# Robotic filter weighing system

**Who needs it, and why**
- System integrators who equip air-monitoring laboratories. Each unit goes into one customer's weighing room, where staff now condition and weigh dust filters by hand.
- The product is a cabinet with its own climate, in which a robot carries filters between a magazine and a microbalance.

**What it must do**
- Take round filters of 47 mm. A filter with whatever carries it weighs under 10 g.
- Condition at least 900 filters at once, and weigh at least 450 of them without a person.
- Bring any of those 450 to the balance within 20 s.
- Weigh up to 1.5 g, read to 1 microgram. The machine's own movement must not disturb the reading, and static charge must be removed first.
- Hold at least five reference filters or mass standards.
- Identify each filter by its code.

**Climate**
- 19 to 21 °C and 45 to 50 % relative humidity, as EN 12341 asks, in particle-filtered air.

**Site**
- At most 2,100 mm wide, 1,600 deep and 2,400 high, doors shut.
- At most 800 kg.
- 230 V single phase, 1,800 W.
- Ethernet, demineralised water and a drain are at hand. A chiller may stand outside the room.
- The integrator adds the customer's own fittings on site.

**People and service**
- Nothing that is lifted in daily use weighs over 15 kg.
- Opening a door stops all drives. There is an emergency stop to EN 60204-1.
- The climate equipment can be exchanged without touching the balance.

**Business**
- 12 systems a year.
- Build cost at most 60,000 euros, so tooling has to pay for itself at this volume.

---

**What the numbers ask for**

The payload is trivial; the difficulty is quiet. A reading of 1 µg must survive next to moving slides and a fan. The second problem is room: 900 filters, a balance, a robot and climate equipment have to share a footprint of 2.1 by 1.6 m.

**Where 1,020 filters go**

Fifteen columns of 52 mm trays side by side need at least 780 mm of width. A round tower holds them in 376 mm and brings every column to one place, so the robot needs only a short reach. A tower has 34 levels of 15 pockets, 510 in all, and stands 717 mm high. A single tower for 900 filters would need 60 levels and stand 1,176 mm high. With the lift's column beside it and filter and fan above, the cabinet would reach at least 2,440 mm, over the limit. I therefore use two towers. One turns and serves the robot; the other stands still and only conditions. Its halves are changed over by hand, which is the price of a single turntable.

A full tower weighs about 19 kg with trays, so each splits into halves of about 9.5 kg, lifted by a crossbar.

The discs are laser-cut 2 mm aluminium. Stacked on spacers, an error of 0.1 mm in each sheet would add up to 1.7 mm over 17 discs. Instead each disc lies in slots milled in fifteen posts, and the slots alone set the 19 mm pitch.

**A stone for the balance alone**

A stone deck 100 mm thick under everything would weigh 366 kg (1.52 × 0.892 × 0.1 m × 2,700 kg/m³). With the present stone and deck taken out, the system would reach about 870 kg, and the slides would stand on the balance's own support. I give the balance a granite block of 400 × 360 × 340 mm, 132 kg, on its own four legs and feet. The legs pass the floor with 5 mm free all round, closed by soft foam. The platform's 30 mm posts pass the deck in 40 mm holes. Two bars over four catches take the stand along when the cabinet is lifted.

**Handing over a filter**

Each filter lies in a tray with two cones: one centres it in a disc's pocket, the other in the fork's open ring. The 42 mm fork enters a 46 mm pocket mouth, 2 mm free at each side. It goes in 2.5 mm under the tray's shoulder, 1 mm under its lower rim, and lifts the tray by 7 mm, clear of the disc. That leaves 4 mm to the tray below and 5 mm to the one above.

At the balance the fork lowers the tray over a 28 mm pan that passes its 32 mm bore. The tray stops on a rest, and the filter stays on the pan, 3 mm above its seat. Only the filter is weighed.

Twelve systems hold 12,240 trays, so the tray is the one piece that earns a mould. It is antistatic acetal. The two balance covers, one of each per system, are sintered PA12 instead.

**Three slides from one kit**

A bought arm would need about 670 mm of vertical stroke as well as reach, so I build three straight axes. Belt axes would be cheaper, but a 0.64 N·m motor on a 37 mm pulley gives only 35 N. The traverse moves about 29 kg, which needs 58 N at 2 m/s², so a belt there would want a reducer.

A 20 × 5 ball screw gives 0.64 × 2π × 0.88 / 0.005 ≈ 708 N. The lift carries about 2 kg, or 20 N. This is far more than needed, but one motor size, one screw type and one rail size serve all three axes, which suits the cost aim.

- **Traverse, 600 mm:** 58 N at half a metre above the rails is 29 N·m, or 133 N on each pair of carriages 218 mm apart. Size 15 carriages take kilonewtons.
- **Reach, 202 mm:** an in-line motor would end at 1,017 mm from the front, behind the back wall at 892. The motor is folded back beside the screw, with a belt on 90 mm centres.
- **Lift, 692 mm:** an in-line motor would end at 1,883 mm, above the ceiling sheet at 1,856, so it is folded too. The screw can run back under load, so this motor has a brake. That brake acts through the belt, and with it alone a broken belt would let 2 kg drop on a hand that is changing a tower. A second brake therefore sits on the screw itself, above the pulley. The 2 kg turn the screw with 20 × 0.005 / 2π = 0.016 N·m; the brake's magnets hold 0.05 N·m at all times, without current, and the motor turns against them.

The slides' plates are milled aluminium. Ribs cut in the same set-up as the seats locate rails and bearing blocks.

**Turning the tower**

Even with 28 kg placed wholly at the 188 mm rim, the inertia is 1 kg·m². Reaching 30 °/s in 0.2 s takes 2.6 N·m; the 50:1 reducer is rated at 25. Its 8 arcmin of backlash is 0.37 mm at the pockets, well inside the 2 mm beside the fork. A crossed-roller bearing carries table and tower in one ring.

**Reading a microgram**

The weigh cell balances the pan with a coil. The pan pulls a beam about 10 mm from its pivot, and the coil acts at 30 mm. At 0.06 mA per gram, a 1.5 g filter on the 0.9 g pan needs 0.14 mA. In 1,000 ohms that is 0.02 mW, so the coil hardly warms the cell. The hanger and pan arm add what the beam leaves unbalanced, which is still to be worked out.

A glass chamber surrounds the pan. A sleeve with a window turns inside it, 0.5 mm from the glass, and shuts out the draught. An ionizer stands at the fork's way in. Discs, fork and pan stay bare metal, so that they carry charge away.

**Air and cabinet**

The fan blows 600 m³/h down through a HEPA filter and out through the perforated deck. That flow warms by 1 K for every 200 W. Cooling coil, heater and humidifier sit in one welded stainless casing. On the frame's left it would fit the width, but cover the panel that opens for service, so it stands behind. The casing, 640 mm wide over all, slides out backward through a 680 mm opening. The chiller stands apart and keeps its compressor away from the balance.

The frame is sawn aluminium profile with connectors in its slots. A welded frame would need a fixture that 12 a year hardly repay, and the slots also take the integrator's fittings. Fixed sheets are bonded; those that come off lie on foam gaskets.

Each outer door is held by two 60 N magnets. At 200 Pa a door of 675 × 1,067 mm feels 144 N, which is 77 N at the magnets.

**Cables, assembly and service**

The four drives sit in a cabinet on the right side, outside the conditioned air. Cables reach the reach axis through one drag chain and the column through a second.

The posts, the floor and the rear frame come first, then the stone on its own feet, then the deck with the turntable drive. The ball screws, the column and the weigh cell are built on the bench. Towers, balance, roof, climate unit, glazing and panels follow. With the lift up and the reach forward, all three ball nuts can be greased; two of them through holes in the plates.

**Check against the brief**

- Filters: met, 1,020 conditioned and 510 within the robot's reach, for 900 and 450 asked.
- Payload under 10 g: met; tray and filter weigh about 5 g.
- Transfer in 20 s: met by calculation, about 11 s plus ramps of under 1 s, with half a turn of the table (6 s), the highest pocket (2.8 s) and the reach (2.2 s). Stops at reader and ionizer must fit into the rest.
- 1.5 g read to 1 µg, undisturbed and free of charge: to be tested. One microgram is 0.06 nA in the coil. A neodymium magnet weakens by about 0.1 % per kelvin, or 1.5 mg on 1.5 g, so its temperature has to be measured and corrected for.
- Reference places: met, six for five.
- Codes: a reader lies within the fork's reach; reading to be tested. It looks up through the tray's 32 mm bore, so where customers put their codes has to be asked.
- Climate band and clean air: to be tested.
- Size: met, 1,905 × 1,424 × 2,163 mm over terminal, locks, grips and screw heads, within 2,100 × 1,600 × 2,400 mm.
- Mass: met, 700 kg of 800.
- Power: met. Heater, humidifier, fan and supplies take 1,180 W, and the lightly loaded drives (58 N × 0.25 m/s = 15 W on the traverse) stay within the remaining 620 W.
- Daily lifting: met, about 9.5 kg of 15.
- Door and emergency stop: switches in both doors' hinges and the red button open one safety relay; the stop is to be verified on the machine.
- Exchange of the climate unit: met; the balance stays untouched.
- Build cost: not costed; parts and mould have to be priced against the 60,000 euros.

Three weak spots stay open. Greased screws run in the filters' air, with only wipers and lips to seal them; if blank filters gain weight there, the screws need covers. The lift has one carriage per rail, so only the carriages' own length resists the fork's overhang. The sag at its tip has to be calculated against the 2 mm by which the fork passes over the pan. And the front and left panels bow a little under pressure, which uses up part of their gaskets' squeeze of 2 mm. How much is left at 200 Pa decides whether they need more screws.

design.py (build123d, millimetres) builds the pieces and their assembly, and ends with product, the parts list, where each made piece names the folder of its shop programs. Its other words: bodies: what moves as one, the first standing still; joins: how the copies of a body hold; joints: a tree, each at 0 in the pose drawn; stops: copies that meet at the end of a range; couples: gears, screws, belts and cables; cables: drawn only; order: each copy with the way it comes from, and how far; show: about six seconds of the product at work; bends: pressed aside as the other moves; yearly: how many are made in a year; spec: the ratings, loads, sizes and flows of such a product; drives: what moves each axis; tools: tool points with their payload; unit: two parts of one bought reducer or screw. Part 1 of 7:

FILE: design.py
"""Robotic filter weighing system: a Cartesian manipulator, two tower magazines and a microbalance in a climate cabinet."""

import math
from collections import defaultdict, namedtuple
from functools import cache

from build123d import *


RIGHT, REAR, UP = Vector(1, 0, 0), Vector(0, 1, 0), Vector(0, 0, 1)
LEFT, FRONT, DOWN = -RIGHT, -REAR, -UP


def grid(us, vs):
    return [(u, v) for u in us for v in vs]


def both(value, middle=0):
    return (middle - value, middle + value)


def polar(radius, count, start=0):
    turns = [math.radians(start + 360 * k / count) for k in range(count)]
    return [(radius * math.cos(t), radius * math.sin(t)) for t in turns]


def shifted(points, by):
    return [(x + by[0], y + by[1]) for x, y in points]


def row(length, pitch):
    """Places at even steps, centred on a length."""
    count = int((length - 20) // pitch) + 1
    return [(length - (count - 1) * pitch) / 2 + k * pitch for k in range(count)]


# ---- Screws: pitch, clearance hole, counterbore, head, key
Thread = namedtuple("Thread", "pitch clear sink head key")
METRIC = {3: Thread(0.5, 3.4, 6.5, 5.5, 2.5), 4: Thread(0.7, 4.5, 8, 7, 3), 5: Thread(0.8, 5.5, 10, 8.5, 4),
          6: Thread(1, 6.6, 11, 10, 5), 8: Thread(1.25, 9, 14, 13, 6), 10: Thread(1.5, 11, 18, 16, 8)}
CLINCH = {4: (5.4, 7.9, 2), 6: (8.7, 11, 4)}  # shank, body, height
LEAD_IN, SUNK_HEAD = 0.5, 2.24  # a countersunk head, in screw diameters

# ---- Enclosure
WIDTH, MAIN_DEPTH, DEPTH, HEIGHT = 1520, 892, 1239, 2160
UNDERSIDE, DECK, CEILING = 116, 761, 1816
CELL, POST = 40, 80  # slotted profile, series 40 with slot 8
HALF = CELL / 2
SLOT, LIP, SLOT_ROOM, SLOT_DEPTH, CORE = 8.2, 4.3, 20, 12.2, 6.8
BARREL_D, BARREL_L, BARREL_AT, BARREL_DEPTH, DRILL_POINT, CORE_THREAD = 12, 26, 25, 28.5, 0.3, 24
ANCHOR_D, ANCHOR_HEAD, CONE_SCREW, CONE_SCREW_L, CONE_TIP, CONE_DRAW = 6.5, 15, 8, 16, 1.2, 0.6  # inside a central connector
CAP_T, PANEL_T, INSERT_T, INSERT_IN, DECK_T = 3, 2, 6, 11, 20
INSERT_FACE = 4  # from the slot's middle: an insert lies on the outer lip, and adhesive fills the slot behind it
# A panel that comes off lies on a foam gasket, just inside the slots; spacers at its screws let it squeeze the foam by 40 per cent.
# The two under the deck bear 200 Pa on six screws each, and are thicker
FOAM_W, FOAM_T, FOAM_INSET, PANEL_GAP, PANEL_SPACER, SKIRT_T = 9, 5, 8, 3, (50, 15), 4
MIDDLE = WIDTH / 2
MAIN_TOP, FLOOR_TOP = CEILING + CELL, UNDERSIDE + CELL + PANEL_T
ROOF_RAIL = HEIGHT - PANEL_T - PANEL_GAP - CELL
DECK_RAIL = DECK - DECK_T - CELL  # middle height of the rails under the deck
REAR_BAY = DEPTH - POST - MAIN_DEPTH
REAR_BELT = 1006  # middle height of the rear module's middle rail
POST_TIES, ANCHOR_HOLE = {"Lower upright": 494, "Upper upright": 269}, 7  # from each upright's foot: a parallel connector ties it to the main post
CROSS_RAILS = (620, 1130)
FOOT_PLATE_T, FOOT_D, FOOT_THREAD, SOLE_T = 16, 64, 16, 7
CORES = {1: [(0, 0)], 2: grid(both(HALF), [0]), 4: grid(both(HALF), both(HALF))}

DOOR_GAP, MEETING_GAP, SILL_GAP = 3, 4, 4
DOOR_BOTTOM, DOOR_TOP = DECK - DECK_T + SILL_GAP, CEILING - SILL_GAP
DOOR_W, DOOR_H = MIDDLE - POST - DOOR_GAP - MEETING_GAP / 2, DOOR_TOP - DOOR_BOTTOM
GLASS_T, GLASS_IN, GASKET_PROUD, GASKET_SQUEEZE = 5, 6, 6, 0.5
PANE_W, PANE_H = DOOR_W - 2 * (CELL - GLASS_IN), DOOR_H - 2 * (CELL - GLASS_IN)
HINGE_HEIGHTS, HANDLE_HEIGHT = (842, 1724), 1276
POST_LEAD_AT = (CELL, HALF, HINGE_HEIGHTS[0] - UNDERSIDE)  # the hinge switch's lead passes through the post
DOOR_RAIL_SINK, STILE_THREAD, PULL_THREAD = 14, 13, 9
Hinge = namedtuple("Hinge", "width length thick screw screws")
DOOR_HINGE = Hinge(35, 50, 9, 6, grid([HALF + DOOR_GAP / 2], both(15)))
CABINET_HINGE = Hinge(18, 50, 6, 4, grid([11], both(15)))
Handle = namedtuple("Handle", "span width rise screw")
DOOR_HANDLE, PANE_HANDLE = Handle(112, 22, 40, 6), Handle(150, 14, 34, 5)
TRACK_Y, TRACK_W, TRACK_H, TRACK_GROOVE, TRACK_LANE = 60, 34, 34, 8, 11.5
TRACK_L = WIDTH - 2 * POST - 2
TRACK_SCREWS = both(620, TRACK_L / 2) + both(450, TRACK_L / 2)
GLIDE_T, GLIDE_SLOT, HEADROOM = 1, GLASS_T + 0.6, 2  # a plastic channel lines each groove
PANE_FOOT = TRACK_H - TRACK_GROOVE + GLIDE_T
INNER_BOTTOM, INNER_H = DECK + PANE_FOOT, CEILING - DECK - 2 * PANE_FOOT - HEADROOM
STILE_W, STILE_T, STILE_GRIP, PANE_ROOM, STILE_L = 26, 14, 10, 1.5, CEILING - DECK - 2 * TRACK_H - 4
STILE_PROUD, STILE_Z, FLUTE_R, FLUTE_DEPTH = STILE_W - STILE_GRIP, DECK + TRACK_H + 2, 5, 4
REAR_PANE, FRONT_PANE = (POST + STILE_PROUD, 670), (420, 1146)  # left and right edges; slid shut, the panes overlap by 22, and the pull stile laps the right door's stile by 9
BUMPER_L, BUMPER_T, BUMPER_ZS = 100, 3, (950, 1630)
SEAL_W, SEAL_GAP, SEAL_L, SEAL_Y = 9, 2, WIDTH - 2 * POST, 29  # the doors' seals form a closed frame in one plane, on posts and rails, ahead of the deck's edge
SEAL_T, SEAL_BACK, SEAL_LIP, SEAL_PRESS = 3, 0.6, 0.5, 0.2  # foam gaskets; the doors' lip seals
# Two pot magnets of 60 N hold each door against the 79 N that 200 Pa and its seals put on them. Each sits on a rubber washer,
# so that it lies flat on its strike, and its screw sets it to the door
MAGNET_D, MAGNET_T, MAGNET_AT, MAGNET_THREAD, CATCHES = 20, 6, 14, 14, both(45)
CUSHION_D, CUSHION_T, CUSHION_SQUEEZE = 18, 3, 0.5
STRIKE_L, STRIKE_YS, STRIKE_T, STRIKE_SCREWS, STRIKE_THREAD = 40, (-6, HALF), 2.5, grid(both(14), [0]), 10  # about the door rail's middle
POST_COVER_H = CEILING - DECK - 2

Profile = namedtuple("Profile", "cells length joints closed", defaults=[(0, 1), ()])  # joints: the ends that take connectors
PROFILES = {
    "Post": Profile(4, CEILING - UNDERSIDE, (1,)),
    "Long rail": Profile(1, WIDTH - 2 * POST),
    "Side rail": Profile(1, MAIN_DEPTH - 2 * POST),
    "Floor cross rail": Profile(1, MAIN_DEPTH - 2 * CELL),
    "Deck long rail": Profile(2, WIDTH - 2 * POST),
    "Deck side rail": Profile(2, MAIN_DEPTH - 2 * POST),
    "Deck cross rail": Profile(2, MAIN_DEPTH - 2 * CELL),
    "Top long rail": Profile(2, WIDTH - 2 * CELL, ()),
    "Top side rail": Profile(1, DEPTH - CELL - CAP_T, ()),
    "Top rear rail": Profile(1, WIDTH - 2 * CAP_T, ()),
    "Rear post": Profile(2, CEILING - UNDERSIDE, (1,)),
    "Rear bottom rail": Profile(2, WIDTH - 2 * CELL),
    "Rear bay rail": Profile(2, REAR_BAY),
    "Rear bay head": Profile(1, REAR_BAY),
    "Lower upright": Profile(1, REAR_BELT - CELL - UNDERSIDE - POST),
    "Upper upright": Profile(1, CEILING - 2 * CELL - REAR_BELT),
    "Roof post": Profile(2, ROOF_RAIL - MAIN_TOP),
    "Roof cross rail": Profile(1, WIDTH - 2 * CELL),
    "Roof side rail": Profile(1, DEPTH - 2 * CAP_T, (), (0,)),
    "Roof sill": Profile(1, MAIN_DEPTH - POST - CELL),
    "Rear mullion": Profile(2, CEILING - UNDERSIDE - CELL),
    "Roof mullion": Profile(2, ROOF_RAIL - MAIN_TOP, (0,)),
    "Stand leg": Profile(4, 230, ()),
}

# Flat panels, about their middles: size, the screws on slots that run along u and along v, and, for a gasket, how far out the slots lie
Panel = namedtuple("Panel", "width height on_u on_v slots", defaults=[[], [], None])
SKIRT_H = DECK_RAIL - UNDERSIDE
SKIRT_ROWS = both(SKIRT_H / 2 - HALF)
FRONT_PANEL = Panel(WIDTH - 2 * (POST - HALF), SKIRT_H, grid((-625, 0, 625), SKIRT_ROWS), [], (MIDDLE - POST + HALF, SKIRT_ROWS[1]))
SKIRT_PANEL = Panel(MAIN_DEPTH - 2 * (POST - HALF), SKIRT_H, grid((-300, 0, 300), SKIRT_ROWS), [], (MAIN_DEPTH / 2 - POST + HALF, SKIRT_ROWS[1]))
WALL_Y, WALL_Z = 461, 1278
WALL_PANEL = Panel(2 * (MAIN_DEPTH - WALL_Y), 1150)
ROOF_SIDE_Y, ROOF_SIDE_Z = 604, 1997
ROOF_SIDE = Panel(1192, 274)
ROOF_RAILS_Y = (HALF, MAIN_DEPTH - CELL, DEPTH - HALF)
# Roof and rear panels lie on the fan's suction side, which draws them onto their gaskets
ROOF_TOP = Panel(WIDTH - 16, DEPTH - 16, grid(range(-645, 646, 430), both(DEPTH / 2 - HALF)),
                 grid(both(MIDDLE - HALF), [0]), (MIDDLE - HALF, DEPTH / 2 - HALF))
BACK_Z = (FLOOR_TOP + MAIN_TOP) / 2
BACK_WALL = Panel(WIDTH - 2 * CELL - 4, MAIN_TOP - FLOOR_TOP)
BACK_CABLES_AT, BACK_CABLES_D = (1338, 480), 40
BACK_LEADS = list(zip(polar(11, 6), (8, 5, 6, 4, 4, 5)))  # place in the grommet, and diameter
REAR_X, REAR_Z = MIDDLE / 2, (UNDERSIDE + ROOF_RAIL + CELL) / 2
REAR_PANEL = Panel(MIDDLE - 2, ROOF_RAIL + CELL - UNDERSIDE, grid([0], [z - REAR_Z for z in (UNDERSIDE + HALF, CEILING + HALF, ROOF_RAIL + HALF)]),
                   grid(both(REAR_X - HALF), (-800, 0, 800)), (REAR_X - HALF, REAR_Z - UNDERSIDE - HALF))
GRIPS, GRIP_SIZE, GRIP_SCREWS = grid([0], [z - REAR_Z for z in (1125, 1733)]), (110, 37, 9), grid(both(45), [0])
DECK_SCREWS = grid((HALF, *CROSS_RAILS, WIDTH - HALF), (150, 640))
DECK_FRONT, PERFORATION_D, PERFORATION_PITCH = TRACK_Y - TRACK_W / 2, 15, 34

# ---- Air
# The fan blows 600 m3/h down through the HEPA filter; it leaves by the deck, and returns through the climate unit and the rear module.
HEPA, HEPA_T, HEPA_AT, HOOD_H, LUG_T = 610, 69, (MIDDLE, 465), 90, 4
HOOD_LUGS, HOOD_TUBE = grid(both(HEPA / 2 + 15), both(220)), (12, 2.5)  # diameter and wall
# The climate unit: air enters at its front, over the drip tray, rises through cooling coil, heater and humidifier, and leaves at its top.
# With the left rear panel off, its hoses uncoupled and four screws out, it slides out backward: 640 over all, in an opening of 680.
CLIMATE_W, CLIMATE_D, CLIMATE_H, CLIMATE_T = 540, 240, 860, 1.5
CLIMATE_X, CLIMATE_Y, CLIMATE_WALL_Y = REAR_X, MAIN_DEPTH + PANEL_T + SEAL_GAP + CLIMATE_D / 2, -SEAL_GAP - CLIMATE_D / 2
CASING_OUT, CASING_IN, CASING_ROOM = CLIMATE_W / 2, CLIMATE_W / 2 - CLIMATE_T, 114  # the side walls' faces, and half the depth of what goes in between
CLIMATE_FEET, CLIMATE_FOOT_W, CLIMATE_FOOT_T = grid(both(230), [DEPTH - POST + HALF - CLIMATE_Y]), 40, 4
CLIMATE_LUGS = [(x, CLIMATE_WALL_Y, DECK_RAIL + HALF - FLOOR_TOP) for x in both(CASING_OUT + CLIMATE_FOOT_W / 2)]  # screwed through the back wall to the deck's rail
INLET_HALF, INLET_ZS, INLET_RIM = 240, (250, 440), 15
SERVICE_Z, SERVICE_OPENING, SERVICE_LAP, SERVICE_SCREWS = 500, (470, 640), 30, grid(both(252), (-337, 0, 337)) + grid([0], both(337))
# Places on the side walls, as y and z
DRAIN_AT, FLOW_AT, RETURN_AT, FEED_AT = STUBS = [(-90, 112), (-30, 485), (30, 530), (90, 760)]
DRIP_Z, DRIP_H, DRIP_SCREWS, DRIP_OUTLET, FLOAT_AT = 195, 45, grid(both(85), [225]), (200, DRAIN_AT[0]), (40, 222)
COOLER_ZS, COOLER_END, COOLER_SCREWS = (460, 580), 30, grid(both(70), (485, 555))
HEATER_Z, HEATER_RODS, HEATER_FIN_D, HEATER_FLANGE_T, HEATER_PIN = 660, (-60, -20, 20, 60), 22, 3, 8
HEATER_SLOT, HEATER_STUDS = (148, 26), grid(both(84), both(24, HEATER_Z))
MISTER_YS, MISTER_ZS, MISTER_SCREWS, MISTER_LEAD_AT = (35, CASING_ROOM), (730, 790), grid([50], both(18, FEED_AT[1])), (15, FEED_AT[1])
JUNCTION_AT, JUNCTION_SIZE, CLIMATE_EARTH_AT = (-62, 800), (90, 100, 50), (-62, 712)
JUNCTION_SCREWS = shifted(grid(both(30), [0]), JUNCTION_AT)
HOSE_HOLES = [(MIDDLE + HALF, CLIMATE_Y + y) for y, _ in STUBS]
HOSE_D, UNION_D, UNION_THREAD, UNION_RISE, COUPLING_L, GROMMET_D = 15, 20, 12, 30, 45, 20
PROBE_AT, CAMERA_AT, LAMP_AT, LAMP_SPAN = (985, 120), (1330, 130), (620, 115), 500

# ---- Tower magazines
TOWER_AT, FIXED_TOWER_AT = (875, 293), (1265, 515)
TOWER_D, POCKETS, LEVELS = 376, 15, 17  # levels in each half of a tower
POCKET_R, POCKET_D, MOUTH, TIE_R, TIE, OPENING_D, CROSSBAR = 157, 48, 46, 122, 5, 212, 36
DISC_T, SPACER_D, SPACER_H, BASE_RING_T, TOP_RING_T = 2, 12, 17, 13.5, 5
LEVEL_PITCH = DISC_T + SPACER_H
FINGER_R, FINGER_CORNER, DISC_BORE = 186, 2, 220  # each finger widens to its end, which bears the pocket's address
# The discs lie in the slots of fifteen posts, so that the sheet's tolerance doesn't add up; the posts go into their notches from inside
TOWER_POST_L, TOWER_SLOT, TOWER_SLOT_DEPTH, NOTCH_PLAY, TOWER_THREAD = LEVELS * LEVEL_PITCH + SPACER_H, 2.3, 4, 0.15, 14
POST_SEAT_D, POST_SEAT = SPACER_D + 0.1, 5  # each post is bonded into the base ring
HALF_TOWER = BASE_RING_T + TOWER_POST_L + TOP_RING_T
TIES = polar(TIE_R, POCKETS, 180 / POCKETS)
TOWER_PINS, TOWER_PIN_D, TOWER_PIN_SEAT = [(0, -70), (0, 85)], 6, 5.97  # at unequal radii, so that a tower seats one way only
HEAD_RECESS_D, HEAD_RECESS, NUT_H = 10.5, 5.5, 4.7  # a recess takes each screw head of the half below
INDEX_AT, INDEX_D, INDEX_DEPTH = (0, -TOWER_D / 2), 2, 14  # a notch in each rim shows that way
CROSSBAR_SLOT = (110, 14)
FILTER_D, FILTER_T, TRAY_D, TRAY_RIM, TRAY_DROP, TRAY_SPIGOT, TRAY_BORE = 47, 0.4, 52, 2.5, 3, 1.5, 32
FILTER_SEAT, TRAY_DISH = 1, 1.5  # above and below the tray's flange
TABLE_GAP, TABLE_T, SEAT_T, RIM_CHAMFER, RING_WINDOW_D = 4, 18, 38, 2, 44
SEAT_SCREWS = polar(150, 4, 45)
RACK_AT, RACK_PLACES, RACK_W, RACK_ROD_L, RACK_TIES = (595, 460), 6, 116, 205, grid(both(40), [-10])

# ---- Turntable drive; heights from the deck's underside
RING_BORE, RING_OD, RING_W, RING_SEAT = 55, 120, 15, -7  # crossed-roller bearing RU85
RING_INNER_SCREWS, RING_OUTER_SCREWS = polar(32.5, 8), polar(52.5, 8)
HOUSING_D, HOUSING_FLANGE_D, HOUSING_FLANGE_T, HOUSING_DEPTH, HOUSING_FLOOR = 130, 170, 12, 65, 10
HOUSING_SCREWS = polar(75, 6)
HUB_D, HUB_PILOT, KEY_W, KEYWAY_TO = 80, 40, 5, 9.3  # keyway to DIN 6885
REDUCER_RATIO, REDUCER_L, REDUCER_PILOT, REDUCER_SHAFT, REDUCER_SCREWS = 50, 97, 40, 14, polar(26, 4, 45)  # planetary reducer, size 60
REDUCER_GRIP, PLUNGER_R = 18, 120
FLAG_R, FLAG_SEAT, FLAG_PROUD = 150, 7.97, 3  # the home switch sees a steel pin at 1, and the table at 4

# ---- Slides: x runs toward the driven end, z rises from the mounting face
RAIL_W, RAIL_PITCH, BLOCK_W, BLOCK_L, BLOCK_BODY, BLOCK_H = 15, 60, 34, 62, 40, 28  # profile rail guide, size 15
BLOCK_SCREWS, BLOCK_THREAD = grid(both(13), both(13)), 5
SCREW_D, LEAD, SCREW_H, JOURNAL, DRIVE_END = 20, 5, 28, 15, 12  # ball screw 20 x 5
NUT_D, NUT_FLANGE_D, NUT_FLATS, NUT_FLANGE_T, NUT_L = 36, 58, 44, 10, 41  # flanged nut, DIN 69051 form B
NUT_SCREWS = [p for p in polar(23.5, 8) if abs(p[0]) > 1]
# Each nut has an elbow nipple that points away from its plate. With the lift up and the reach forward, a grease coupler of 15 goes on all three:
# on the lift's in the open, on the traverse's through the carriage, on the reach's through column and saddle
NIPPLE_X, NIPPLE_Z, NIPPLE_TIP, GREASE_HOLE_D = 31, 6.5, 31, 17
SUPPORT_W, SUPPORT_H, SUPPORT_EAR, FIXED_L, FLOATING_L = 70, 48, 38, 27, 20  # BK15 and BF15 blocks
BEARING_W, CIRCLIP_T, CIRCLIP_GROOVE = 9, 1, 14.3  # bearing 6002; circlip to DIN 471
FIXED_SCREWS, FLOATING_SCREWS, SUPPORT_END_HOLES = grid((6, 21), both(27)), grid([0], both(27)), grid(both(27), (10, SCREW_H))
HOUSING_SIZE, NUT_HOUSING_SCREWS = (40, 62, 48), grid(both(12), both(26))
CHANNEL_W, CHANNEL_H = 74, 24
MOTOR_SIDE, MOTOR_PILOT, MOTOR_SHAFT, MOTOR_SHAFT_L, MOTOR_SCREWS = 60, 50, 14, 30, polar(35, 4, 45)  # 60 mm servo flange
MOTOR_L, BRAKE_MOTOR_L, MOTOR_FLANGE_T = 90, 112, 10
BRACKET_T, BRACKET_AXIS, BRACKET_W, BRACKET_SIDE, BRACKET_SINK, BRACKET_SCREWS = 12, 47, 72, 80, 5.5, grid((-52, -36), both(22))
PLATE_T, BED_T, RIB_H, SEAT_W = 15, 19, 2, SUPPORT_W + 0.1
PULLEY_TEETH, PULLEY_D, PULLEY_FLANGE_D, BELT_W = 24, 37, 44, 15  # HTD 5M
BELT_CENTRES = SCREW_H + PLATE_T + BRACKET_AXIS
BELT_SETTING = (-4, 2)  # the motor slides so far to free and to tension its belt
SWITCH_SCREWS, SWITCH_EARLY = grid(both(6), [0]), 4  # a switch trips so far before each buffer
BUFFER_D, BUFFER_BORE, BUFFER_T, BUFFER_GIVE = 36, 23, 10, 4  # a ring on each bearing block meets the nut
STOP_SIZE, STOP_SCREWS = (12, 23, 18), grid([0], both(6))

Slide = namedtuple("Slide", "length width gauge rail_from rail_length floating fixed blocks first travel switch_y home")  # home: the end that has the home switch
TRAVERSE = Slide(925, 188, 120, 0, 910, 134, 815, (-154, 64), 200, 600, 83.5, 0)
REACH = Slide(350, 222, 160, 0, 350, 10, 293, both(31.5), 73, 202, 103.5, 1)
LIFT = Slide(823, 143, 120, 32, 760, 15, 796, (0,), 65, 692, 36.5, 1)
BED_X, BED_Y, REACH_Y, COLUMN_Z = 95, 755, 510, 851  # where the three plates begin
COLUMN_X, COLUMN_Y, NUT_BLOCK_Z = 835, 777, 975
# A brake on the lift's screw itself holds the fork if the belt breaks. It stands over the pulley, on a bent bracket whose two legs pass the belt
BRAKE_X, BRAKE_D, BRAKE_L, BRAKE_BORE, BRAKE_SHEET = LIFT.length + 56, 50, 28, 8, 3
BRAKE_SCREWS, BRAKE_TAPS = polar(19, 4, 45), grid([LIFT.length - 8.5], both(62))
BRAKE_FOOT, BRAKE_WINDOW = LIFT.length - 17, (LIFT.length + 42, 53.5)  # the window's upper edge, and half its width
BED_SCREWS = grid((90, 280, 470, 660, 850), both(84))
BED_DOWELS, BED_NOTCH = grid((185, 755), [-84]), 26  # the notch lines the motor up with the screw
CARRIAGE_FROM, CARRIAGE_TO, CARRIAGE_W, CARRIAGE_T, TRAVERSE_NUT = -185, 95, 166, 39, -16
SADDLE_W, SADDLE_T, REACH_NUT = 200, 35, -13
CARRIAGE_TOP = DECK + BED_T + BLOCK_H + CARRIAGE_T
REACH_FACE = -(PLATE_T + SADDLE_T + BLOCK_H)  # from the column's face
REACH_BACK, REACH_Z = REACH_FACE - PLATE_T, CARRIAGE_TOP + REACH.width / 2
COLUMN_ROWS = (-67, 93)  # block screws that also pass through the column
DOWEL_PRESS, DOWEL_SEAT, DOWEL_PILOT, DOWEL_IN, DOWEL_OUT = 4.97, 5.03, 4.8, 10, 7
DOWEL_SLOT = 8  # the bed's far dowel only sets its direction
SADDLE_DOWELS, FOOT_BAR_DOWELS, DROP_DOWELS = [(0, -80), (0, 93)], grid([0], both(21)), [(23, 73), (-23, 60)]
WINDOW_W, WINDOW_H, WINDOW_PITCH, WINDOW_TOP = 87, 76, 95, 743
FOOT_BAR, FOOT_BAR_Y = (30, 148, 40), 9  # size, and its middle from the traverse screw
FOOT_BAR_DOWN, FOOT_BAR_ACROSS, FOOT_BAR_ROW = both(62), (-42, 0, 42), 12
GUSSET_T, GUSSET_W, GUSSET_H, GUSSET_Y, GUSSET_TOE, GUSSET_ROWS = 15, 72, 200, -75.5, 61, (53, 111, 169)
NUT_BLOCK_L, NUT_BLOCK_FACE, NUT_BLOCK_STEP, NUT_SEAT = 60, 51, 39, 19
DROP, DROP_LEG, DROP_SCREWS = 122, (114, 125), [(23, 60), (-23, 46), (-23, 74)]
DROP_NOTCH = (18, 46)  # beside the nut's nipple
LEG_WINDOW_DEPTH = DROP_LEG[1] - DROP_LEG[0] + 1
FORK_RELIEF_D, FORK_RELIEF = 58, 1.5
FORK_W, FORK_T, FORK_RISE, FORK_OD, FORK_ID, FORK_MOUTH, FORK_REACH = 42, 4, 7, 42, 36, 26, 256
FORK_X, FORK_SCREWS = NUT_BLOCK_STEP + FORK_W / 2, grid(both(12), [136])
LEG_WINDOW, EYE_LENS, EYE_SCREWS = -77, -64, grid(both(6, -44), [FORK_X + 12])  # the filter sensor looks through the leg
# The filter sensor's spiral cord, 100 long at rest and 400 drawn out, hangs between two glands with bend reliefs:
# one in an ear of the chain arm, at half the stroke, and one in a lug of the drop bracket
CORD_EAR, CORD_AT, CORD_LUG, CORD_THREAD, CORD_GLAND_L = -48, (-58, 104), (-65, 96), 6, 28
LEAD_D, LEAD_CLIP_OFFSET, LEAD_CLIP_RISE, LEAD_CLIP_TAB, LEAD_CLIP_THREAD = 4, 7, 3.5, 1.5, 8  # clips hold the switches' leads on the column, out of the nut block's way
PICK_RISE = 7  # the fork goes in 2.5 under a tray, and lifts it this far; 2 stay free at each side
CHAIN_W, CHAIN_H, CHAIN_PITCH, CHAIN_WALL, CHAIN_SCREWS = 52, 22, 30, 3, both(12)
Chain = namedtuple("Chain", "radius first second straight")  # bend radius, the two runs, and how much of each never enters the bend
TRAVERSE_CHAIN, REACH_CHAIN = Chain(100, 505, 305, (474, 30)), Chain(75, 219, 160, (210, 60))
CHAIN_Y, TRAVERSE_LOOP, REACH_LOOP, REACH_CHAIN_Z = 603, 395, 796, 1147
DUCT_W, DUCT_DEPTH, DUCT_T, DUCT_Y, DUCT_ZS, DUCT_OFFSET = 26, 14, 1.5, 558, (1240, 1590), 30  # the upright cable carrier, and its distance from the column's back
DUCT_WINDOW, DUCT_PITCH, DUCT_WING, DUCT_TIES, TIE_BAND = (10, 16), 24, 16, (1260, 1455, 1525), (3.6, 1.2)
ARM_T, ARM_SCREWS, MAST_T, MAST_STEP, MAST_SCREWS = 4, both(18), 4, -55, (1016, 1058)
DECK_CABLES_AT, DECK_CABLES_D, MOTOR_CABLES_AT, MOTOR_CABLES_D, DECK_EARTH_AT = (1060, 640), 60, (1180, 822), 36, (1400, 700)
LEAD_HOLES = {"left hinge": (80, 110), "right hinge": (1440, 110), "mains": (80, 144), "terminal": (284, 110), "earth": (318, 110), "control": (352, 110), "stop": (386, 110),
              "reader": (658, 348)}  # perforations with a bush
FRAME_EARTH_AT = (WIDTH - CELL, 560, DECK_RAIL - HALF)

# ---- Balance: about the pan's axis, from the top of its base
PAN_AT, BALANCE_Z, BALANCE_BASE_T = (445, 340), 824, 12
STAND_AT, STAND_LEGS = (290, 410), grid(both(135), both(105))  # its feet stand well behind the front panel
STAND_SIZE, STAND_T, PAD_T, GRANITE_H = (400, 360), 12, 10, 340
# Only soft collars link stand and cabinet. Lifted or jolted, the cabinet takes the stand by two bars before the deck meets the platform;
# the even gaps at the four catches also set the stand's place
CATCH_LIFT, CATCH_GAP, CATCH_D, CATCH_H, CATCH_BAR_T, CATCH_INSET, STAND_RIM = 3, 2, 20, 7, 4, 22, 18
CATCH_XS, CATCH_BAR_YS = (HALF, CROSS_RAILS[0]), sorted({STAND_AT[1] + y + CELL for _, y in STAND_LEGS})
CATCH_PLACES = grid(CATCH_XS, [y + CATCH_INSET for y in CATCH_BAR_YS])
COLLAR_W, COLLAR_T = 104, 8  # soft foam closes the floor round each leg
PLATFORM_AT, PLATFORM_SIZE, PLATFORM_Z, PLATFORM_T = (293, 318), (416, 296), 775, 15
PLATFORM_HOLES, PLATFORM_HOLE_D = grid(both(185), both(128)), 4.5
PLATFORM_POSTS, PLATFORM_POST_D, POST_THREAD = grid(both(160), (-53, 117)), 30, 16
# The guard stands on the platform's left end, and the balance's leads are tied to it; along it from the platform's front, and up from its underside
GUARD_T, GUARD_FROM, GUARD_TO, GUARD_NOSE, GUARD_H = 3, 15, 125, -15, 77
GUARD_SCREWS, GUARD_THREAD, GUARD_EYES, GUARD_EYE_D = grid((35, 105), [PLATFORM_T / 2]), 10, grid((45, 95), [36]), 6
BALANCE_FEET = [(-270, -66), (-270, 66), (40, -60), (40, 60)]
SHIELD_FROM, SHIELD_TO, SHIELD_HALF, SHIELD_H, SHIELD_T, SHIELD_GROOVE = -173, 80, 82, 192, 4, 3
SHIELD_LID_T, SHIELD_EAVES = 5, 10
HATCH_FROM, HATCH_TO = 61, 102  # the fork's way in
SHIELD_KEY, SHIELD_NOTCH = (-140, SHIELD_HALF - SHIELD_T / 2), (6, 4)  # a pin and a notch: it goes on one way only
PEDESTAL_R, PEDESTAL_BACK, PEDESTAL_H, GEAR_FLOOR, SHUTTER_BORE = 54, -59, 56, 48, 70
PEDESTAL_SEAMS, SEAM_W, SEAM_DEPTH = (15, 37), 1, 0.5
CORE_D, BUSH_PRESS, BUSH_PLAY, BUSH_FLANGE_D, BUSH_FLANGE_T = 67, 0.08, 0.15, 78, 1  # the shutter runs dry on an acetal bush
TUNNEL_HALF, TUNNEL_H, TUNNEL_RIM = 12, 32, 8  # the cell's arm runs in a closed way to the pan
PEDESTAL_SCREWS, CHAMBER_SCREWS = grid([-48], (-42, 20)) + [(30, 0)], [(-52, -47), (-52, 47), (50, 0)]
GEAR_MODULE, GEAR_TEETH, PINION_TEETH, GEAR_W, BACKLASH, PINION_ANGLE = 1, 84, 18, 7, 0.1, 135
PINION_AT = polar(GEAR_MODULE * (GEAR_TEETH + PINION_TEETH) / 2, 1, PINION_ANGLE)[0]
PINION_HUB_D, PINION_HUB_L, SHUTTER_MOTOR_D, SHUTTER_MOTOR_L, MOTOR_GRIP_Z = 12, 6, 16, 38, 32
SHUTTER_OD, SHUTTER_ID, SHUTTER_H, SHUTTER_WINDOW = 81, 77, 102, 56
CHAMBER_PLATE_T, CHAMBER_OD, CHAMBER_TOP, LID_BORE, LID_SEAT = 4, 92, 156, 72, 84.4
CHAMBER_ID, CHAMBER_SINK = SHUTTER_OD + 1, 1  # glass and shutter make a gap seal of 0.5; a recess centres the glass
REST_POSTS, REST_POST_D, REST_POST_BORE, REST_POST_H = grid(both(26), [-16]), 6, 3.2, 21
STOP_PIN_D, STOP_PIN_SEAT, STOP_PIN_Z = 3, 2.97, 10  # the shutter's pin runs from one rest post to the other
SHUTTER_SWING = round(2 * math.degrees(math.atan2(REST_POSTS[1][0], -REST_POSTS[1][1]) - math.asin((REST_POST_D + STOP_PIN_D) / 2 / math.hypot(*REST_POSTS[1]))), 1)
PAN_TOP, PAN_D = 83, 28
# The pan is a spoked wheel of foil on a thin stem. Together they weigh 0.9 g, within the dead load for which the weigh cell is built
PAN_T, PAN_WEB, PAN_HUB_D, STEM_D, STEM_L, STEM_SPIGOT, STEM_SOCKET = 0.5, 1, 6, 2, 8, 0.4, 5
# The weigh cell: the pan's arm hangs on two guide leaves, and pulls the short end of a beam down by a strip. A coil in a pot magnet holds the long end
# at the null sensor; its current is the weight, 0.06 mA for each gram
CHASSIS_BACK, CHASSIS_FACE, CHASSIS_HALF, CHASSIS_WALL, CHASSIS_SHELF, CHASSIS_RELIEF, CHASSIS_CORNER = -152, -88, 30, 12, 41, 2, 8
CHEEK_T, CHEEK_GAP, CHEEK_TOP, WALL_FACE = 8, 28, 94, CHASSIS_BACK + CHASSIS_WALL
LEAF_ZS, LEAF_T, LEAF_BAR, NECK_W, NECK_T, NECK_L = (22, 100), 0.3, 4, 2, 0.1, 4
HANGER_X, HANGER_T, HANGER_HALF, HANGER_WINDOW, HANGER_H = -78, 8, 15, (18, 68), LEAF_ZS[1] - LEAF_ZS[0]
LEAF_YS, SMALL_THREAD = both(9), 7
WALL_SCREWS, HANGER_SCREWS = grid([CHASSIS_BACK + CHASSIS_WALL / 2], LEAF_YS), grid([HANGER_X + HANGER_T / 2], LEAF_YS)
BEAM_Z, BEAM_T, BEAM_HALF, BEAM_HEAD, BEAM_CORNER, VANE_T, VANE_XS, VANE_EYE = 70, 8, 3.5, 12, 1.6, 2, (-136, -124), (-134, 1)
BEAM_MIDDLE, BEAM_NOSE, STRIP_W, STRIP_FOOT_Z = BEAM_Z + BEAM_T / 2, HANGER_X - LEAF_T, 6, 34
CHEEK_SCREWS, BEAM_SCREWS = grid(both(21), [89]), grid(both(8.5), [BEAM_MIDDLE])  # y and z
LIMIT_PINS, LIMIT_PIN_IN, LIMIT_HOLE = grid(LEAF_YS, [35]), 8, 3.3  # they stand free in the hanger, and catch it under overload
POT_X, POT_Z, POT_D, POT_H, POT_BORE, POT_FLOOR = -118, 40, 34, 22, 28, 6
CORE_MAGNET, POLE_D, FORMER_D, FORMER_WALL, FORMER_H, COIL_D, COIL_H = (20, 10), 21, 24, 1, 16, 27, 8
NULL_SIZE, NULL_SLOT, NULL_SCREWS = (9, 28, 10), (6, 3), grid(both(10), [BEAM_MIDDLE])
PAN_ARM_T, PAN_ARM_HALF, PILLAR_D = 6, 4, 6
CELL_BOARD_SIZE, CELL_BOARD_AT, CELL_BOARD_SCREWS, CELL_BOARD_GAP = (64, 52), (-119, 55), grid(both(27), both(21)), 5  # on the chassis' rear side; x and z
CELL_PLUGS = {"link": (-9, -20), "coil": (-12, 20), "sensor": (12, 20)}
CELL_SCREWS, CELL_COVER_SCREWS = grid((-142, -98), both(CHASSIS_HALF - CHASSIS_WALL / 2)), grid(both(34, -110), both(56))
COVER_SCREWS, COVER_WALL = grid(both(47, -233), both(45)), 2.5
BOARD_SIZE, BOARD_T, BOARD_RADIUS, BOARD_AT, BOARD_SCREWS = (70, 100), 1.6, 2, (-233, 0), grid(both(30), both(45))
BOARD_PLUGS = dict(zip(("supply", "ionizer", "control", "cell", "probe", "shutter"), grid(both(16), (32, 18, 4))), stop=(16, -38))
SOCKETS, SOCKET_Z, SOCKET_L = dict(zip(("control", "supply", "stop", "probe"), (-39, -13, 13, 39))), 36, 10
END_PLATE, END_PLATE_Z, END_PLATE_SCREWS = (122, 76), 96, grid(both(40), both(30))
IONIZER_SCREWS, BALANCE_CABLE_HOLES = grid(both(25), [66]), [(-233, 62), (-110, 52), (-43, 66), PINION_AT]
BALANCE_HOLE_D, BALANCE_EARTH_AT = 12, (-240, -81.5)
READER_AT, READER_SCREWS, SENSOR_POST_AT, PROBE_H = (562, 372), grid([0], both(24)), (450, 150), 68

# ---- Controls
CABINET_FRONT, CABINET_L, CABINET_H, CABINET_D, CABINET_DOOR_D = 60, 826, 600, 256, 20
CABINET_T, CABINET_LIP, CABINET_GAP, DOOR_INSET = 1.5, 14, SEAL_GAP, 4
CABINET_Y, CABINET_Z = CABINET_FRONT + CABINET_L / 2, UNDERSIDE + CABINET_H / 2
LOCKS, LOCK_D, LOCK_SQUARE, CAM_L, CAM_T, CABINET_HINGES = grid([45 - CABINET_L / 2], both(186)), 20, 8, 40, 3, both(200)
CABINET_EARTH_AT, LUG_L = (-360, 60), 18
ISOLATOR_AT, ISOLATOR_SCREWS = (248, 212), grid(both(24), both(24))  # height and distance from the back wall
TRUNK_AT, TRUNK_D = (300, 0), 70  # the cables' way into the frame
GLANDS = [(250, 120), (310, 120)]
BACKPLATE_AT, BACKPLATE_SIZE, BACKPLATE_T, BACKPLATE_STUDS = (-30, 0), (560, 480), 2.5, grid(both(260), both(220))
DIN_AT, DIN_L, DIN_SCREWS = (0, 140), 530, both(257)
DRIVE_PLACES, DRIVE_SCREWS, MAINS_FILTER_AT = grid((-40, 40, 120, 200), [-110]), grid([0], both(88)), (-170, -110)
DRIVE_PLUGS = {"power": -64, "encoder": -32, "bus": 0, "stop": 32, "mains": 64}
BUTTONS_X, STOP_Z, RESET_Z, BUTTON_HOLE, BEZEL_T = 1242, 487, 523, 22.5, 2
TERMINAL_AT, TERMINAL_W, TERMINAL_L, TERMINAL_TILT, TERMINAL_NOSE = (35, -171, 622), 270, 170, 22, 20
TERMINAL_ARM_Z, TERMINAL_PIVOT, TERMINAL_ARM_SCREWS, CRADLE_SCREWS = 575, (90, 20), (-26, -6), grid(both(7), both(28))
BRACKET_SHEET, ARM_FOOT_T = 3, 10
SIDE_SLOT_AT, SIDE_SLOT = (140, 632), (36, 14)  # the terminal's cables pass through the left panel


# ---- Features. A hole starts at its point and runs against "out".
def at(point, up=UP, along=None):
    return Plane(origin=Vector(point), x_dir=along, z_dir=up).location


def on(points, z):
    return [(x, y, z) for x, y in points]


def beside(x, points):
    """Places given as y and z, on the plane at this x."""
    return [(x, y, z) for y, z in points]


def block(xs, ys, zs, mode=Mode.ADD):
    with Locations(tuple(sum(pair) / 2 for pair in (xs, ys, zs))):
        Box(*(abs(b - a) for a, b in (xs, ys, zs)), mode=mode)


def slab(xs, ys, zs, radius, mode=Mode.ADD):
    """A block or pocket with rounded upright corners."""
    with BuildSketch(Plane(origin=(sum(xs) / 2, sum(ys) / 2, zs[0]))) as outline:
        RectangleRounded(abs(xs[1] - xs[0]), abs(ys[1] - ys[0]), radius)
    extrude(outline.sketch, zs[1] - zs[0], mode=mode)


def boss(points, d, length, way=UP):
    with Locations(*(at(p, way) for p in points)):
        Cylinder(d / 2, length, align=(Align.CENTER, Align.CENTER, Align.MIN))


def bore(points, d, depth, out=UP):
    with Locations(*(at(p, out) for p in points)):
        Cylinder(d / 2, depth, align=(Align.CENTER, Align.CENTER, Align.MAX), mode=Mode.SUBTRACT)


def funnel(points, d, depth, out=UP, floor=0):
    with Locations(*(at(p, out) for p in points)):
        Cone(floor / 2, d / 2, depth, align=(Align.CENTER, Align.CENTER, Align.MAX), mode=Mode.SUBTRACT)


def seat(points, d, depth, out=UP):
    bore(points, d, depth, out)
    funnel(points, d + 2 * LEAD_IN, LEAD_IN, out, d)


def tap(points, m, depth, out=UP):
    """A blind thread, with the tap drill three pitches deeper."""
    bore(points, m, depth, out)
    bore(points, m - METRIC[m].pitch, depth + 3 * METRIC[m].pitch, out)


def reamed(points, d, depth, out=UP):
    """A dowel's blind seat, with its pilot hole a little deeper."""
    bore(points, d, depth, out)
    bore(points, DOWEL_PILOT, depth + 2, out)


def counterbore(points, m, sink, depth, out=UP):
    bore(points, METRIC[m].clear, depth, out)
    bore(points, METRIC[m].sink, sink, out)


def countersink(points, m, depth, out=UP):
    bore(points, METRIC[m].clear, depth, out)
    funnel(points, SUNK_HEAD * m, SUNK_HEAD * m / 2, out)


def hexagon(point, flats, depth, out=UP, mode=Mode.SUBTRACT):
    with BuildSketch(Plane(origin=Vector(point), z_dir=out)) as key:
        RegularPolygon(flats / 2, 6, major_radius=False)
    extrude(key.sketch, -depth, mode=mode)


def turned(*points):
    """Revolves the outline through (radius, z) points about Z."""
    with BuildSketch(Plane.XZ) as half:
        Polygon(*points, align=None)
    revolve(half.sketch, Axis.Z)


def sleeve(outer, inner, length):
    with BuildPart() as part:
        boss([(0, 0, 0)], outer, length)
        bore([(0, 0, length)], inner, length)
    return part.part


# ---- Standard parts
@cache
def make_cap_screw(m, length):
    head = METRIC[m].head / 2
    with BuildPart() as screw:
        turned((0, -length), (0.4 * m, -length), (m / 2, 0.1 * m - length), (m / 2, 0), (head, 0), (head, 0.9 * m), (head - 0.1 * m, m), (0, m))
        hexagon((0, 0, m), METRIC[m].key, 0.55 * m)
    return screw.part


@cache
def make_button_screw(m, length):
    """The dome is drawn as two cones"""
    head, rise = {4: 3.8, 5: 4.75, 6: 5.25}[m], 0.55 * m
    with BuildPart() as screw:
        turned((0, -length), (0.4 * m, -length), (m / 2, 0.1 * m - length), (m / 2, 0), (head, 0), (0.8 * head, 0.6 * rise), (0.4 * m, rise), (0, rise))
        hexagon((0, 0, rise), METRIC[m].key - 1 + 0.5 * (m < 5), 0.35 * m)
    return screw.part


@cache
def make_sunk_screw(m, length):
    with BuildPart() as screw:
        turned((0, -length), (0.4 * m, -length), (m / 2, 0.1 * m - length), (m / 2, -0.62 * m), (1.12 * m, 0), (0, 0))
        hexagon((0, 0, 0), METRIC[m].key - 1 + 0.5 * (m < 5), 0.44 * m)
    return screw.part


@cache
def make_set_screw(m, length):
    with BuildPart() as screw:
        turned((0, -length), (0.39 * m, -length), (m / 2, 0.12 * m - length), (m / 2, 0), (0, 0))
        hexagon((0, 0, 0), m / 2, 0.39 * length)
    return screw.part


@cache
def make_tapping_screw(length):
    with BuildPart() as screw:
        turned((0, -length), (0.3, -length), (1.45, 2.3 - length), (1.45, 0), (2.75, 0), (2.75, 1.4), (1.8, 2.4), (0, 2.4))
        funnel([(0, 0, 2.4)], 2.8, 1.4)
    return screw.part


@cache
def hex_nut(m, flats, height):
    with BuildPart() as nut:
        hexagon((0, 0, height), flats, height, mode=Mode.ADD)
        bore([(0, 0, height)], m, height)
    return nut.part


def make_nut(m):
    return hex_nut(m, *{5: (8, NUT_H), 16: (24, 14.8)}[m])


def make_thin_nut():
    return hex_nut(8, 13, 4)


@cache
def make_stiff_nut(m):
    with BuildPart() as nut:
        add(make_nut(m))
        turned((m / 2, NUT_H), (3.75, NUT_H), (3.2, NUT_H + 1.5), (m / 2, NUT_H + 1.5))
    return nut.part


WASHERS = {5: (10, 5.3, 1), 6: (12, 6.4, 1.6)}


@cache
def make_washer(m):
    return sleeve(*WASHERS[m])


@cache
def make_magnet():
    with BuildPart() as magnet:
        boss([(0, 0, 0)], MAGNET_D, MAGNET_T)
        chamfer(magnet.edges().filter_by(GeomType.CIRCLE), 0.2)
        countersink([(0, 0, MAGNET_T)], 4, MAGNET_T)
    return magnet.part


def make_magnet_cushion():
    return sleeve(CUSHION_D, METRIC[4].clear, CUSHION_T)


@cache
def make_earth_lug(m=5):
    """A ring terminal; the lead enters its barrel from +x."""
    with BuildPart() as lug:
        boss([(0, 0, 0)], 2 * m, 1)
        block((0, 10), both(2.5), (0, 1))
        boss([(8, 0, 2.6)], 5, LUG_L - 8, RIGHT)
        bore([(0, 0, 1)], WASHERS[m][1], 1)
    return lug.part


def make_frame_lug():
    return make_earth_lug(6)


@cache
def make_clinch_nut(m):
    shank, body, height = CLINCH[m]
    with BuildPart() as nut:
        turned((m / 2, -0.9), (shank / 2, -0.9), (shank / 2, 0), (body / 2, 0), (body / 2, height), (m / 2, height))
    return nut.part


@cache
def make_dowel(d, length):
    with BuildPart() as pin:
        boss([(0, 0, 0)], d, length)
        chamfer(pin.edges().filter_by(GeomType.CIRCLE), d / 10)
    return pin.part


@cache
def make_stud(m, length):
    with BuildPart() as stud:
        turned((0, 0), (m / 2, 0), (m / 2, length - 0.6), (m / 2 - 0.6, length), (0, length))
    return stud.part


def make_rack_rod():
    with BuildPart() as rod:
        turned((0, -RACK_ROD_L), (TIE / 2 - 0.6, -RACK_ROD_L), (TIE / 2, 0.6 - RACK_ROD_L), (TIE / 2, 0), (0, 0))
    return rod.part


@cache
def make_hammer_nut():
    """Quarter-turn nut M6 for slot 8; z = 0 is the profile's face."""
    with BuildPart() as nut:
        block(both(8), both(3.9), (-LIP - 4.5, -LIP))
        boss([(0, 0, -LIP)], 7.8, 3)
        bore([(0, 0, 0)], 6, 10)
    return nut.part


def anchor(reach):
    """Its square head lies in the other profile's slot, and its notch takes the cone screw; z = 0 is the face of its own profile, and the barrel stands at reach."""
    r, notch, floor = ANCHOR_D / 2, reach - CONE_DRAW, CONE_TIP - CONE_DRAW
    with BuildPart() as bolt:
        turned((0, -LIP), (r, -LIP), (r, reach + 7), (r - 1, reach + 8), (0, reach + 8))
        block(both(ANCHOR_HEAD / 2), both(ANCHOR_HEAD / 2), (-LIP - 3.5, -LIP))
        with BuildSketch(Plane.YZ):
            Polygon((floor, notch), (floor + r, notch - r), (floor + r, notch + r), align=None)
        extrude(amount=r, both=True, mode=Mode.SUBTRACT)
    return bolt.part


@cache
def make_connector_bolt():
    return anchor(BARREL_AT)


def make_parallel_bolt():
    return anchor(HALF)


@cache
def make_connector_barrel():
    """The anchor passes through it, and the cone screw goes into its end."""
    with BuildPart() as barrel:
        boss([(0, HALF - 0.5, BARREL_AT)], BARREL_D - 0.2, BARREL_L, FRONT)
        bore([(0, 0, 2 * BARREL_AT)], ANCHOR_D + 0.05, 2 * BARREL_AT)
        bore([(0, HALF, BARREL_AT)], CONE_SCREW, HALF, REAR)
    return barrel.part


@cache
def make_connector_screw():
    """Its cone bears on the notch's far flank, and so draws the anchor in. z = 0 is its point."""
    r = CONE_SCREW / 2
    with BuildPart() as screw:
        turned((0, 0), (r, r), (r, CONE_SCREW_L), (0, CONE_SCREW_L))
        hexagon((0, 0, CONE_SCREW_L), r, 5)
    return screw.part

@cache
def make_end_cap():
    """The peg's barbs are 7.3 across as sold, and are drawn as the core crushes them"""
    barbs = [(r, -2 - 3 * k - z) for k in range(3) for r, z in ((2.8, 0), (CORE / 2 + 0.04, 0), (CORE / 2 + 0.04, 1.5), (2.8, 2.5))]
    with BuildPart() as cap:
        slab(both(HALF), both(HALF), (0, CAP_T), 3)
        turned((0, 0), (2.8, 0), *barbs, (0, barbs[-1][1]))
    return cap.part


@cache
def make_levelling_foot():
    with BuildPart() as foot:
        turned((0, SOLE_T), (FOOT_D / 2, SOLE_T), (FOOT_D / 2, 11), (24, 16), (11, 26), (FOOT_THREAD / 2, 26), (FOOT_THREAD / 2, 129), (7, 130), (0, 130))
        hexagon((0, 0, 38), 24, 10, mode=Mode.ADD)
    return foot.part


def make_foot_sole():
    with BuildPart() as sole:
        boss([(0, 0, 0)], FOOT_D - 2, SOLE_T)
    return sole.part


def grommet(length, width, wall, leads=()):
    """For a round or oblong hole in a wall whose face is z = 0; a lip snaps behind it. With leads, it is solid and grips each of them."""
    with BuildPart() as ring:
        for z, thickness, border, mode in ((0, 2, 3, Mode.ADD), (-wall, wall, 0, Mode.ADD), (-wall - 1.5, 1.5, 0.6, Mode.ADD), (-wall - 2, wall + 4, -2, Mode.SUBTRACT))[:3 if leads else 4]:
            with BuildSketch(Plane.XY.offset(z)):
                SlotOverall(length + 2 * border, width + 2 * border) if length > width else Circle(width / 2 + border)
            extrude(amount=thickness, mode=mode)
        for place, d in leads:
            bore([(*place, 2)], d, wall + 4)
    return ring.part


def make_trunk_grommet():
    return grommet(TRUNK_D, TRUNK_D, CABINET_T + PANEL_T)


def make_roof_grommet():
    return grommet(20, 20, PANEL_T)


def make_casing_grommet():
    return grommet(GROMMET_D, GROMMET_D, CLIMATE_T)


def make_side_grommet():
    return grommet(*SIDE_SLOT, SKIRT_T, list(zip(grid(both(6), [0]), (4, 5))))


def make_wall_grommet():
    return grommet(BACK_CABLES_D, BACK_CABLES_D, PANEL_T, BACK_LEADS)


def make_balance_grommet():
    return grommet(BALANCE_HOLE_D, BALANCE_HOLE_D, BALANCE_BASE_T, [((0, 0), 4)])


def make_chain_bush():
    return grommet(DECK_CABLES_D, DECK_CABLES_D, DECK_T)


def make_motor_bush():
    return grommet(MOTOR_CABLES_D, MOTOR_CABLES_D, DECK_T)


def make_lead_bush():
    return grommet(PERFORATION_D, PERFORATION_D, DECK_T)


def make_lead_sleeve():
    return sleeve(8.2, 5, POST)


@cache
def make_gland():
    with BuildPart() as gland:
        turned((4.5, -8), (8, -8), (8, 0), (7.6, 3.5), (7.6, 5.5), (10.6, 5.5), (10.6, 19), (7.6, 25), (4.5, 25))
        hexagon((0, 0, 3.5), 19, 3.5, mode=Mode.ADD)
        bore([(0, 0, 25)], 9, 33)
    return gland.part


def make_cord_gland():
    """Its spiral bend relief is drawn as a cone"""
    r = LEAD_D / 2
    with BuildPart() as gland:
        turned((r, -CORD_THREAD), (4, -CORD_THREAD), (4, 0), (5, 0), (5, 12), (4.5, 12), (3, CORD_GLAND_L), (r, CORD_GLAND_L))
        hexagon((0, 0, 3), 11, 3, mode=Mode.ADD)
        bore([(0, 0, 3)], LEAD_D, 3)
    return gland.part


def make_gland_nut():
    return hex_nut(16, 22, 5)


# ---- Frame
def slot_outline(open_slot=True):
    """A T-slot in the +y face of a cell."""
    room = [(SLOT_ROOM / 2, HALF - LIP), (SLOT_ROOM / 2, HALF - 8), (5.8, HALF - SLOT_DEPTH)]
    half = [(SLOT / 2, HALF + 1), (SLOT / 2, HALF - LIP)] * open_slot + room
    return [(-x, y) for x, y in half] + half[::-1]


@cache
def profile_section(cells, closed=(), solid=()):
    """closed, solid: the faces, by their angle from +y, whose slot is covered or filled."""
    wide, deep = (POST if cells > 1 else CELL), (POST if cells > 2 else CELL)
    with BuildSketch() as section:
        RectangleRounded(wide, deep, 3)
        for x, y in CORES[cells]:
            for angle, (dx, dy) in {0: (0, 1), 90: (-1, 0), 180: (0, -1), 270: (1, 0)}.items():
                if x * dx + y * dy >= 0 and angle not in solid:
                    with Locations(Pos(x, y) * Rot(0, 0, angle)):
                        Polygon(*slot_outline(angle not in closed), align=None, mode=Mode.SUBTRACT)
        with Locations(*CORES[cells]):
            Circle(CORE / 2, mode=Mode.SUBTRACT)
        with GridLocations(wide - 10, deep - 10, 2, 2):
            Rectangle(5, 5, mode=Mode.SUBTRACT)
        if cells > 1:
            quarter = [(12.2, 5.8), (7.5, 10.5), (7.5, 17.5)] if cells == 2 else [(37.5, 7.5), (30.5, 7.5), (25.8, 12.2), (15, 12.2), (12.2, 15), (12.2, 25.8), (7.5, 30.5), (7.5, 37.5)]
            upper = quarter + [(-x, y) for x, y in quarter[::-1]]
            Polygon(*upper, *((-x, -y) for x, y in upper), align=None, mode=Mode.SUBTRACT)
    return section.sketch


def barrel_holes(name):
    """Mouth and outward direction of each connector's cross hole."""
    cells, length, joints, _ = PROFILES[name]
    heights = [(BARREL_AT, length - BARREL_AT)[end] for end in joints] + [z for tied, z in POST_TIES.items() if tied == name]
    return [((x, y + math.copysign(HALF, y), z), REAR * math.copysign(1, y)) for z in heights for x, y in CORES[cells]]


@cache
def profile(name, tapped=()):
    """A length of slotted profile along z; tapped: the ends whose cores take M8 screws."""
    cells, length, _, closed = PROFILES[name]
    with BuildPart() as bar:
        extrude(profile_section(cells, closed), length)
        for mouth, out in barrel_holes(name):
            bore([mouth], BARREL_D, BARREL_DEPTH, out)
            funnel([Vector(mouth) - out * BARREL_DEPTH], BARREL_D, DRILL_POINT * BARREL_D, out)
        for end in tapped:
            bore(on(CORES[cells], end * length), 8, CORE_THREAD, (DOWN, UP)[end])
        if name in POST_TIES:
            bore([(HALF, 0, POST_TIES[name])], ANCHOR_HOLE, CELL, RIGHT)
    return bar.part


def make_post():
    with BuildPart() as post:
        add(profile("Post", tapped=(0,)))
        bore([POST_LEAD_AT], 8, POST, RIGHT)
    return post.part


def make_stand_leg():
    return profile("Stand leg", tapped=(0, 1))


def make_long_rail():
    return profile("Long rail")


def make_side_rail():
    return profile("Side rail")


def make_floor_cross_rail():
    return profile("Floor cross rail")


def make_deck_long_rail():
    return profile("Deck long rail")


def make_deck_side_rail():
    return profile("Deck side rail")


def make_deck_cross_rail():
    return profile("Deck cross rail")


def make_top_long_rail():
    return profile("Top long rail")


def make_top_side_rail():
    return profile("Top side rail")


def make_top_rear_rail():
    return profile("Top rear rail")


def make_rear_post():
    return profile("Rear post")


def make_rear_bottom_rail():
    return profile("Rear bottom rail")


def make_rear_bay_rail():
    return profile("Rear bay rail")


def make_rear_bay_head():
    return profile("Rear bay head")


def make_lower_upright():
    return profile("Lower upright")


def make_upper_upright():
    return profile("Upper upright")


def make_roof_post():
    return profile("Roof post")


def make_roof_cross_rail():
    return profile("Roof cross rail")


def make_roof_side_rail():
    return profile("Roof side rail")


def make_roof_sill():
    return profile("Roof sill")


def make_rear_mullion():
    return profile("Rear mullion")


def make_roof_mullion():
    return profile("Roof mullion")


@cache
def make_foot_plate():
    with BuildPart() as plate:
        slab(both(CELL), both(CELL), (0, FOOT_PLATE_T), 3)
        bore([(0, 0, FOOT_PLATE_T)], FOOT_THREAD, FOOT_PLATE_T)
        counterbore(on(CORES[4], FOOT_PLATE_T), 8, 8.5, FOOT_PLATE_T)
    return plate.part


# ---- Panels
def panel_sketch(panel):
    with BuildSketch() as flat:
        RectangleRounded(panel.width, panel.height, 2)
        if holes := panel.on_u + panel.on_v:
            with Locations(*holes):
                Circle(3.5, mode=Mode.SUBTRACT)
    return flat.sketch


@cache
def flat_panel(panel_name):
    with BuildPart() as sheet:
        extrude(panel_sketch(FLAT_PANELS[panel_name]), PANEL_T)
    return sheet.part


FLAT_PANELS = {"Wall panel": WALL_PANEL, "Roof side panel": ROOF_SIDE, "Roof panel": ROOF_TOP}


def make_wall_panel():
    return flat_panel("Wall panel")


def make_roof_side_panel():
    return flat_panel("Roof side panel")


def make_roof_panel():
    return flat_panel("Roof panel")


def make_back_wall():
    """It parts chamber and under-deck from the rear module, so that all air returns through the climate unit."""
    middle, low = MIDDLE - CLIMATE_X, FLOOR_TOP - BACK_Z
    with BuildPart() as sheet:
        extrude(panel_sketch(BACK_WALL), PANEL_T)
        slab(both(INLET_HALF, middle), [low + z for z in INLET_ZS], (0, PANEL_T), 5, Mode.SUBTRACT)
        bore([(middle - x, low + z, PANEL_T) for x, _, z in CLIMATE_LUGS], 7, PANEL_T)
        bore([(MIDDLE - BACK_CABLES_AT[0], BACK_CABLES_AT[1] - BACK_Z, PANEL_T)], BACK_CABLES_D, PANEL_T)
    return sheet.part


GRIP_HOLES = [p for grip in GRIPS for p in shifted(GRIP_SCREWS, grip)]


def make_rear_panel():
    with BuildPart() as sheet:
        extrude(panel_sketch(REAR_PANEL), PANEL_T)
        bore(on(GRIP_HOLES, PANEL_T), METRIC[4].clear, PANEL_T)
    return sheet.part


def make_panel_grip():
    length, width, height = GRIP_SIZE
    with BuildPart() as grip:
        slab(both(length / 2), both(width / 2), (0, height), 6)
        slab(both(length / 2 - 18), both(width / 2 - 4), (2, height), 4, Mode.SUBTRACT)
        bore(on(GRIP_SCREWS, 0), 4, 7, DOWN)
    return grip.part


def make_panel_spacer():
    """Lies along the slot, on both its lips, and bears the screw's preload."""
    with BuildPart() as spacer:
        slab(*(both(side / 2) for side in PANEL_SPACER), (0, PANEL_GAP), 2)
        bore([(0, 0, PANEL_GAP)], 7, PANEL_GAP)
    return spacer.part


def make_front_panel():
    with BuildPart() as sheet:
        extrude(panel_sketch(FRONT_PANEL), SKIRT_T)
        bore([(BUTTONS_X - MIDDLE, z - UNDERSIDE - SKIRT_H / 2, SKIRT_T) for z in (STOP_Z, RESET_Z)], BUTTON_HOLE, SKIRT_T)
    return sheet.part


def make_left_panel():
    with BuildPart() as sheet:
        extrude(panel_sketch(SKIRT_PANEL), SKIRT_T)
        with BuildSketch():
            with Locations((MAIN_DEPTH / 2 - SIDE_SLOT_AT[0], SIDE_SLOT_AT[1] - UNDERSIDE - SKIRT_H / 2)):
                SlotOverall(*SIDE_SLOT)
        extrude(amount=SKIRT_T, mode=Mode.SUBTRACT)
    return sheet.part
